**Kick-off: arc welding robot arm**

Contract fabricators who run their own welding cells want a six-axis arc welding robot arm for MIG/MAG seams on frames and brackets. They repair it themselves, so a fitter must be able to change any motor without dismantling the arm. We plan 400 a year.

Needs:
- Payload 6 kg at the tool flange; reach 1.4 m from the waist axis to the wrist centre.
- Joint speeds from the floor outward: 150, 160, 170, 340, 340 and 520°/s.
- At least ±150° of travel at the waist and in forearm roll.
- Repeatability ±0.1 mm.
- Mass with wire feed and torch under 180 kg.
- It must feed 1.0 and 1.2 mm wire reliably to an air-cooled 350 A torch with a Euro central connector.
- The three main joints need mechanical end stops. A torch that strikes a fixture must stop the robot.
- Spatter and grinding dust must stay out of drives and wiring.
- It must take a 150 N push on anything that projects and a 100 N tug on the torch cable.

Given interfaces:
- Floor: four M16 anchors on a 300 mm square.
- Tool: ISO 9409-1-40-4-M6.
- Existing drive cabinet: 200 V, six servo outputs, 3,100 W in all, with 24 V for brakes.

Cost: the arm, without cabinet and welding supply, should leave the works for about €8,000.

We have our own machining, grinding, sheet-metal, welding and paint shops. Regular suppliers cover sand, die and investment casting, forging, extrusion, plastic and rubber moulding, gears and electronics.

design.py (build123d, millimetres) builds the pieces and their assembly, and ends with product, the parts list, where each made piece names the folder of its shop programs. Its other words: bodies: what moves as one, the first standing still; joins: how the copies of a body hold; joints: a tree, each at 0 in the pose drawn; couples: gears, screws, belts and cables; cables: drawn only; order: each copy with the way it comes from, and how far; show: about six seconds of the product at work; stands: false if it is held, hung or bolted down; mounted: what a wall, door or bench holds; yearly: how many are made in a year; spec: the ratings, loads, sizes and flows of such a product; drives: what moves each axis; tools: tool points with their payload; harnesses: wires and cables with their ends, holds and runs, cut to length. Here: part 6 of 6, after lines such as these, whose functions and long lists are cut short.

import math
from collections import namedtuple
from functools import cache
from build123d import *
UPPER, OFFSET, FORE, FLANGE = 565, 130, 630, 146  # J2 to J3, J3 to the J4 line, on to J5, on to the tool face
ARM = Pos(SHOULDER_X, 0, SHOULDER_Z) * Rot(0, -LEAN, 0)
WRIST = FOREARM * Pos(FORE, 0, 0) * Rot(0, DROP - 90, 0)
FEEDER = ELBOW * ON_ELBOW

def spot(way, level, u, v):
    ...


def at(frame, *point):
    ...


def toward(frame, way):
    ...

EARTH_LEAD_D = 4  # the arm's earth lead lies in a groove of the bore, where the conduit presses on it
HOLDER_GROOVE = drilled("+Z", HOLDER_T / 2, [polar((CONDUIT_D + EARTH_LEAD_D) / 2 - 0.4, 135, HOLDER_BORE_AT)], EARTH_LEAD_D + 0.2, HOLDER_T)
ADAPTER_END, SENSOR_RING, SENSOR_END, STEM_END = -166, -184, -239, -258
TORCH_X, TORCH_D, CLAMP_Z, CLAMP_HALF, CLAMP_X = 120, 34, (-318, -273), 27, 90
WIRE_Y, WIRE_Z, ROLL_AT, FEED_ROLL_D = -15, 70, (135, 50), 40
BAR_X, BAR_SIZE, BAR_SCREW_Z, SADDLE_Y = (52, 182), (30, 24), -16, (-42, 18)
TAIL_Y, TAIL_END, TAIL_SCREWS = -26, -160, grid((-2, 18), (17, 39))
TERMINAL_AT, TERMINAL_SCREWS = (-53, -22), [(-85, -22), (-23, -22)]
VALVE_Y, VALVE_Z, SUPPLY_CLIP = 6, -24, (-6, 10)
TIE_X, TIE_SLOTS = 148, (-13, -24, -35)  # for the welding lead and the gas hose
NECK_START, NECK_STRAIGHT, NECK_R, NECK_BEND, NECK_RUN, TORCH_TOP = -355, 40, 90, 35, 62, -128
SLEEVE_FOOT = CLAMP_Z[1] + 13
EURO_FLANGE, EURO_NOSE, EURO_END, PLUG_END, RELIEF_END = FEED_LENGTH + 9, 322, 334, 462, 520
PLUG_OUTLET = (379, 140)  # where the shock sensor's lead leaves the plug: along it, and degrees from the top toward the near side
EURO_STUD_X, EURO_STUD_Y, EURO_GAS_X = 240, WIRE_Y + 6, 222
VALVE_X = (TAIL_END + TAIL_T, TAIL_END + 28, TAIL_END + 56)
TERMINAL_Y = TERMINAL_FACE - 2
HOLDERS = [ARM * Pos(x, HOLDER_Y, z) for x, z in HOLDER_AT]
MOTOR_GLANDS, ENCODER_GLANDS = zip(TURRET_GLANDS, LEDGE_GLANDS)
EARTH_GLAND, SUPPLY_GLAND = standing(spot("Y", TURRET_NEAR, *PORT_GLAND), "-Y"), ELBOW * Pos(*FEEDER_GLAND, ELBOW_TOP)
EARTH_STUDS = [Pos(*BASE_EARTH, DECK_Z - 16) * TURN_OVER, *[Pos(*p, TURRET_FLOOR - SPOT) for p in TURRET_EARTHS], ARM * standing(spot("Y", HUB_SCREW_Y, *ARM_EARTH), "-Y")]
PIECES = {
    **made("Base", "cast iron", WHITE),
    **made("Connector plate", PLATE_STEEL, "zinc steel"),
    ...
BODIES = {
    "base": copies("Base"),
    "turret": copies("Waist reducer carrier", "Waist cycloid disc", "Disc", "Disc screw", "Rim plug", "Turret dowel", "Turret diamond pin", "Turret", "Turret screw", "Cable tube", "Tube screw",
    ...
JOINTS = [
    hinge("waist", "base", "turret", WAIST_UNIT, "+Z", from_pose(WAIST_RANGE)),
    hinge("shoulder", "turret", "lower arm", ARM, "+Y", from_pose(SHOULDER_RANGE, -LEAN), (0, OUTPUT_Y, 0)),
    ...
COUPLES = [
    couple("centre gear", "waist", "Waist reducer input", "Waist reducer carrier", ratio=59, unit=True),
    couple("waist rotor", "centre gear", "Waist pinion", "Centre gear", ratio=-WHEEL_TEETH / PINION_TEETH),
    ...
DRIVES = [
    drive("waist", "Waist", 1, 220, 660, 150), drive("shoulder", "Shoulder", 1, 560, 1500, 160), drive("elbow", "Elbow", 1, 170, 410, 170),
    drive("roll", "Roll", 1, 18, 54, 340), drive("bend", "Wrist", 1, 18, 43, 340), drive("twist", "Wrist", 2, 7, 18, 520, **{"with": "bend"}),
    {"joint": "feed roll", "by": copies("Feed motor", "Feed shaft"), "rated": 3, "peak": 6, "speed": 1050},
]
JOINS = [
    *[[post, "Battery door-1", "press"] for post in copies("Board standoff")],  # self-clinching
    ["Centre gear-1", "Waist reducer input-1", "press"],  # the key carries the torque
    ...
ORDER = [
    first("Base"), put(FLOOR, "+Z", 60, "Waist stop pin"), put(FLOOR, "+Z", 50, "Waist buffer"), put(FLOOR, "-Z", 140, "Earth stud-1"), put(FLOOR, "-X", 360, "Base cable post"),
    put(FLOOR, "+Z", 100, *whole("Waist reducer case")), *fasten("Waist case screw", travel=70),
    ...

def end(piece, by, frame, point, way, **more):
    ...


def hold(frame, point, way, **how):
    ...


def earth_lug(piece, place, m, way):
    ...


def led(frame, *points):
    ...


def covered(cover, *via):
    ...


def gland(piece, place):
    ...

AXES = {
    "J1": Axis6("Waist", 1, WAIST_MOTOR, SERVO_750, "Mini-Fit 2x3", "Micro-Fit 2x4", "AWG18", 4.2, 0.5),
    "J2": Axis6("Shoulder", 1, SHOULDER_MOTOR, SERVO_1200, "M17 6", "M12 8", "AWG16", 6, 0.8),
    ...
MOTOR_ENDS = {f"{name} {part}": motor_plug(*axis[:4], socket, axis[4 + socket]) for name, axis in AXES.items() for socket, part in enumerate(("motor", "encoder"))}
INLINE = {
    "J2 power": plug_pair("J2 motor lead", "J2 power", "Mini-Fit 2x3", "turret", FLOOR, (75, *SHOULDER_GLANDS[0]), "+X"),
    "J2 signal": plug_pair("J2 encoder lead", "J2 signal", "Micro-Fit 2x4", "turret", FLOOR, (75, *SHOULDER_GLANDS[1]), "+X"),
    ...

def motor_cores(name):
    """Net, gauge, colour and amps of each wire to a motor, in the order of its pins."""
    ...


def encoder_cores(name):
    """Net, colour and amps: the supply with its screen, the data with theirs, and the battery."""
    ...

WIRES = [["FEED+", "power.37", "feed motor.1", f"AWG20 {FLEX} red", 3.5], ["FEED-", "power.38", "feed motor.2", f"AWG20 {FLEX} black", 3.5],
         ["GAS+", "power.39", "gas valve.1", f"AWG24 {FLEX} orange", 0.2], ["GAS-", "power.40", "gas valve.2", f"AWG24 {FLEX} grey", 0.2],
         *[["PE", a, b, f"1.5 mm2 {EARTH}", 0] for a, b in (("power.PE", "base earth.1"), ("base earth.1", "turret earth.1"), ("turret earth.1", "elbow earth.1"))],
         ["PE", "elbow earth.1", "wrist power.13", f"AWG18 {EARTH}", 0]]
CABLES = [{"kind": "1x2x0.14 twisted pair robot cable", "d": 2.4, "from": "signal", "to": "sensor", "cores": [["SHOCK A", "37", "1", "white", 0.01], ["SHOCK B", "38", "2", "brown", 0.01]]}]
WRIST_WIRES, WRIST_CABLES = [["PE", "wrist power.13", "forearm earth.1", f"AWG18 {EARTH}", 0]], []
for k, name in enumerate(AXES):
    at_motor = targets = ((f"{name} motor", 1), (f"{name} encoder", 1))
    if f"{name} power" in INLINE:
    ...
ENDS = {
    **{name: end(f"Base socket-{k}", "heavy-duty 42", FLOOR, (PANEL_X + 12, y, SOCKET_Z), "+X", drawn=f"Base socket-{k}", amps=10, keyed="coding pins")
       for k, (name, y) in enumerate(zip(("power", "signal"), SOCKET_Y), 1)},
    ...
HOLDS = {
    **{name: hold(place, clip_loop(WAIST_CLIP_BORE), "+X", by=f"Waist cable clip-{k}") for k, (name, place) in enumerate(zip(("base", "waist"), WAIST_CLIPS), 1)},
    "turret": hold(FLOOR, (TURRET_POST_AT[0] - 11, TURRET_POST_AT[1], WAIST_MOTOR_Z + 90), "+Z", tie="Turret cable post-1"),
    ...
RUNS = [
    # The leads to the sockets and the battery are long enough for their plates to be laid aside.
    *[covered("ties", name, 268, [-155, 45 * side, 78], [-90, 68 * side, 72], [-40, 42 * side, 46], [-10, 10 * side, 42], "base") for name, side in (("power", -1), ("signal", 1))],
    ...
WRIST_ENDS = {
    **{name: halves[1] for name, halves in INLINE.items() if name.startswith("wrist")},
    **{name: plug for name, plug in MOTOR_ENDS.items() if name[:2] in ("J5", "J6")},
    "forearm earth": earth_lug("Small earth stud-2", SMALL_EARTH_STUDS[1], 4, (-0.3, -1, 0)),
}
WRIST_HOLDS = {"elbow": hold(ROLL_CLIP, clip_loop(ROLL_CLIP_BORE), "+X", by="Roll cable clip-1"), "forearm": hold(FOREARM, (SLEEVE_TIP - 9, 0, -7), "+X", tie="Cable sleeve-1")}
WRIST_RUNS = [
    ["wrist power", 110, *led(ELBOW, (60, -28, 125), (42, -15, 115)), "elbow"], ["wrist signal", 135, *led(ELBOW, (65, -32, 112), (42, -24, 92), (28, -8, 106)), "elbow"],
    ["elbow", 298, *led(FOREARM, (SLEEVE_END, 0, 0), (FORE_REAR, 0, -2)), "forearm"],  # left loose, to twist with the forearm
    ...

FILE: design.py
def motor_lead(axis, part, piece, place, d, inside, *outside):
    """A sheathed lead from an inline pair through a gland to a motor outside; inside is the free length to the gland."""
    pair = f"{axis} {'power' if part == 'motor' else 'signal'}"
    if part == "motor":
        kind, cores = f"4x{AXES[axis].wire} + 2xAWG22 screened PUR servo cable", [(net, colour, amps) for net, _, colour, amps in motor_cores(axis)]
    else:
        kind, cores = "3x2x0.2 screened twisted pair PUR encoder cable", encoder_cores(axis)
    return {"name": f"{axis} {part} lead", "after": "Torch plug-1", "ends": {pair: INLINE[pair][1], part: MOTOR_ENDS[f"{axis} {part}"]},
            "holds": {"gland": gland(piece, place)}, "runs": [[pair, inside, "gland", *outside, part]],
            "cables": [{"kind": kind, "d": d, "from": pair, "to": part, "cores": [[net, str(k), str(k), colour, amps] for k, (net, colour, amps) in enumerate(cores, 1)]}]}


EURO_STUD = (EURO_STUD_X, EURO_STUD_Y, WIRE_Z)


def bracket_tie(k, d):
    return {"tie": hold(FEEDER, (TIE_X, SADDLE_Y[0] - d / 2, (TIE_SLOTS[k] + TIE_SLOTS[k + 1]) / 2), "+X", tie="Feeder bracket-1")}


HARNESSES = [
    {"name": "Arm", "after": "Torch plug-1", "ends": ENDS, "holds": HOLDS, "runs": RUNS, "wires": WIRES, "cables": CABLES},
    {"name": "Wrist", "after": "Torch plug-1", "ends": WRIST_ENDS, "holds": WRIST_HOLDS, "runs": WRIST_RUNS, "wires": WRIST_WIRES, "cables": WRIST_CABLES},
    motor_lead("J2", "motor", "Motor gland-1", MOTOR_GLANDS[0], 9, 83, 180, [222, 48, 280], [226, 54, 325]),
    motor_lead("J2", "encoder", "Encoder gland-1", ENCODER_GLANDS[0], 6.5, 87, 190, [220, 90, 280], [200, 100, 335]),
    motor_lead("J3", "motor", "Motor gland-2", MOTOR_GLANDS[1], 8.5, 39, 140),
    motor_lead("J3", "encoder", "Encoder gland-2", ENCODER_GLANDS[1], 6.5, 42, 170),
    # The arm's earth lead follows the conduit round the shoulder and is clamped with it; only its still tail turns back to the stud.
    {"name": "Arm earth lead", "after": "Torch plug-1",
     "holds": {"gland": gland("Small gland-1", EARTH_GLAND), "holder": hold(HOLDERS[0], (*HOLDER_GROOVE.at[0], 0), "+Z", by="Conduit holder-1")},
     "ends": {"turret": {**earth_lug("Earth stud-3", EARTH_STUDS[2], 6, (0.3, -1, 0)), "fitted_in_place": True},
              "arm": {**earth_lug("Earth stud-4", EARTH_STUDS[3], 6, (-0.5, 1, 0)), "fitted_in_place": True}},
     "runs": [["turret", 80, "gland", 570, [-78, -130, 254], [-40, -165, 260], [20, -174, 262], [84, -166, 284], [130, -136, 335], [150, -112, 400], [136, -98, 452], "holder"],
              ["holder", 255, *led(ARM, (-58, -95, 184), (-80, -96, 196), (-98, -96, 165), (-86, -93, 100), (-56, -90, 58)), "arm"]],
     "cables": [{"kind": "1x2.5 sheathed grey earth lead, robot cable", "d": EARTH_LEAD_D, "from": "turret", "to": "arm", "cores": [["PE", "1", "1", "green-yellow", 0]]}]},
    {"name": "Welding lead", "after": "Torch plug-1", "holds": bracket_tie(0, 13),
     "ends": {"stud": end("Terminal stud", "ring M8", FEEDER, spot("Y", TERMINAL_Y, *TERMINAL_AT), "+X", row=[0, -1, 0]),
              "socket": end("Euro socket", "ring M8", FEEDER, EURO_STUD, "-Z", row=[0, 1, 0])},
     "runs": [["stud", 193, *led(FEEDER, (10, -49, -20)), "tie"], ["tie", 190, *led(FEEDER, (190, -55, -24), (222, -46, -28), (237, -24, -16), (239, -10, 8)), "socket"]],
     "cables": [{"kind": "H01N2-D welding cable 50 mm2", "d": 13, "from": "stud", "to": "socket", "amps": 270}]},
    {"name": "Gas hose", "after": "Torch plug-1", "holds": bracket_tie(1, 8),
     "ends": {"valve": end("Gas valve body", "fitting", FEEDER, (VALVE_X[1] + 12, VALVE_Y, VALVE_Z - 32), "+X"),
              "socket": end("Euro socket", "fitting", FEEDER, (EURO_GAS_X, WIRE_Y, WIRE_Z - 18), "-Z")},
     "runs": [["valve", 280, *led(FEEDER, (-40, -20, -54), (30, -47, -30)), "tie"], ["tie", 185, *led(FEEDER, (195, -52, -36), (218, -46, -36), (224, -27, -22), (223, -15, 5)), "socket"]],
     "cables": [{"kind": "black PU hose 8x5", "d": 8, "from": "valve", "to": "socket"}]},
    {"name": "Sensor lead", "after": "Clamp cap-1",
     "ends": {"sensor": end("Shock sensor switch", "lead", WRIST, (42.5, 8, SENSOR_END), "-Z"), "torch": end("Torch sleeve", "spade 2.8", WRIST, (TORCH_X - 14, 8, SLEEVE_FOOT + 3), "-X")},
     "runs": [covered("sleeve", "sensor", 70, *led(WRIST, (56, 13, -260)), "torch")],
     "wires": [["SHOCK A", "sensor.1", "torch.1", "AWG24 black", 0.01], ["SHOCK B", "sensor.2", "torch.2", "AWG24 black", 0.01]]},
]
# The torch cable is a Bowden conduit for the welding wire; the arc current and the gas run in its sheath, and the shock sensor's lead is tied along it.
TORCH_CABLE_D, SHOCK_LEAD_D = 18, 4
TORCH_BOW = [["upper arm", [315, -10, 1516], [1, 0, 0]], ["forearm", [434, -3, 1329], [0.24, 0, -0.97]], ["flange", at(WRIST, TORCH_X, 0, TORCH_TOP), toward(WRIST, "-Z")]]
TORCH_CABLE = {"d": TORCH_CABLE_D, "finish": "black rubber", "through": [["upper arm", at(FEEDER, RELIEF_END, WIRE_Y, WIRE_Z), toward(FEEDER, "+X")], *TORCH_BOW]}
BESIDE = (TORCH_CABLE_D + SHOCK_LEAD_D) / 2 + 0.5


def round_plug(x, r, angle, wind):
    """A point of the lead that is wound on the plug; wind is its slope toward the top."""
    place = FEEDER * Pos(x, WIRE_Y, WIRE_Z) * Rot(angle, 0, 0)
    return ["upper arm", at(place, 0, 0, r), toward(place, (1, wind, 0))]


SHOCK_LEAD = {"d": SHOCK_LEAD_D, "finish": "black rubber", "through": [
    round_plug(PLUG_OUTLET[0], 23.5, PLUG_OUTLET[1], 0.4), round_plug(415, 21.5, 85, 0.65), round_plug(450, 22.5, 15, 0.5), round_plug(485, 15.5, -20, 0), round_plug(RELIEF_END, 12.5, 0, -0.2),
    *[[body, [x, y - BESIDE, z], way] for body, (x, y, z), way in TORCH_BOW]]}

product = {
    "name": "Six-axis arc welding robot arm",
    "yearly": 400,
    "pieces": PIECES,
    "bodies": BODIES,
    "joins": JOINS,
    "joints": JOINTS,
    "couples": COUPLES,
    "drives": DRIVES,
    "tools": [{"on": "Tool flange-1", "at": at(WRIST, 0, 0, -FLANGE), "payload_kg": 6}],
    "order": ORDER,
    "harnesses": HARNESSES,
    "cables": [TORCH_CABLE, SHOCK_LEAD],
    "show": [
        {"move": {"waist": -25, "shoulder": 62, "elbow": 4, "roll": 0, "bend": -28, "twist": 0}, "seconds": 1.5},
        {"move": {"waist": 25, "shoulder": 62, "elbow": 4, "roll": 25, "bend": -28, "twist": 50, "feed roll": 1440}, "seconds": 2.5, "steady": True},
        {"move": {"waist": 150, "shoulder": 30, "elbow": 30, "roll": -60, "bend": -60, "twist": -120}, "seconds": 1.5},
        {"move": {"waist": 0, "shoulder": 0, "elbow": 0, "roll": 0, "bend": 0, "twist": 0}, "seconds": 1.5},
    ],
    "stands": False,
    "mounted": ["Base-1"],
    "spec": {"grams": 160000,
             "loads": [{"on": "Feeder tail-1", "newtons": 150, "way": [0, 1, 0], "at": at(FEEDER, TAIL_END + 10, TAIL_Y, 15)},  # a hand's push
                       {"on": "Torch plug-1", "newtons": 100, "way": toward(FEEDER, "-Z"), "at": at(FEEDER, PLUG_END - 20, WIRE_Y, WIRE_Z)}],  # a tug of the torch cable
             "volts": 200, "watts": 3100, "mates": [["Tool flange-1", "PCD 40"], ["Base-1", "holes 300"]],
             "flows": [{"of": "argon", "bar": 4, "bore": 4, **{mouth: at(FEEDER, x, VALVE_Y, VALVE_Z - 32) for mouth, x in (("in", TAIL_END - 17), ("out", VALVE_X[1] + 11))}}]},
}
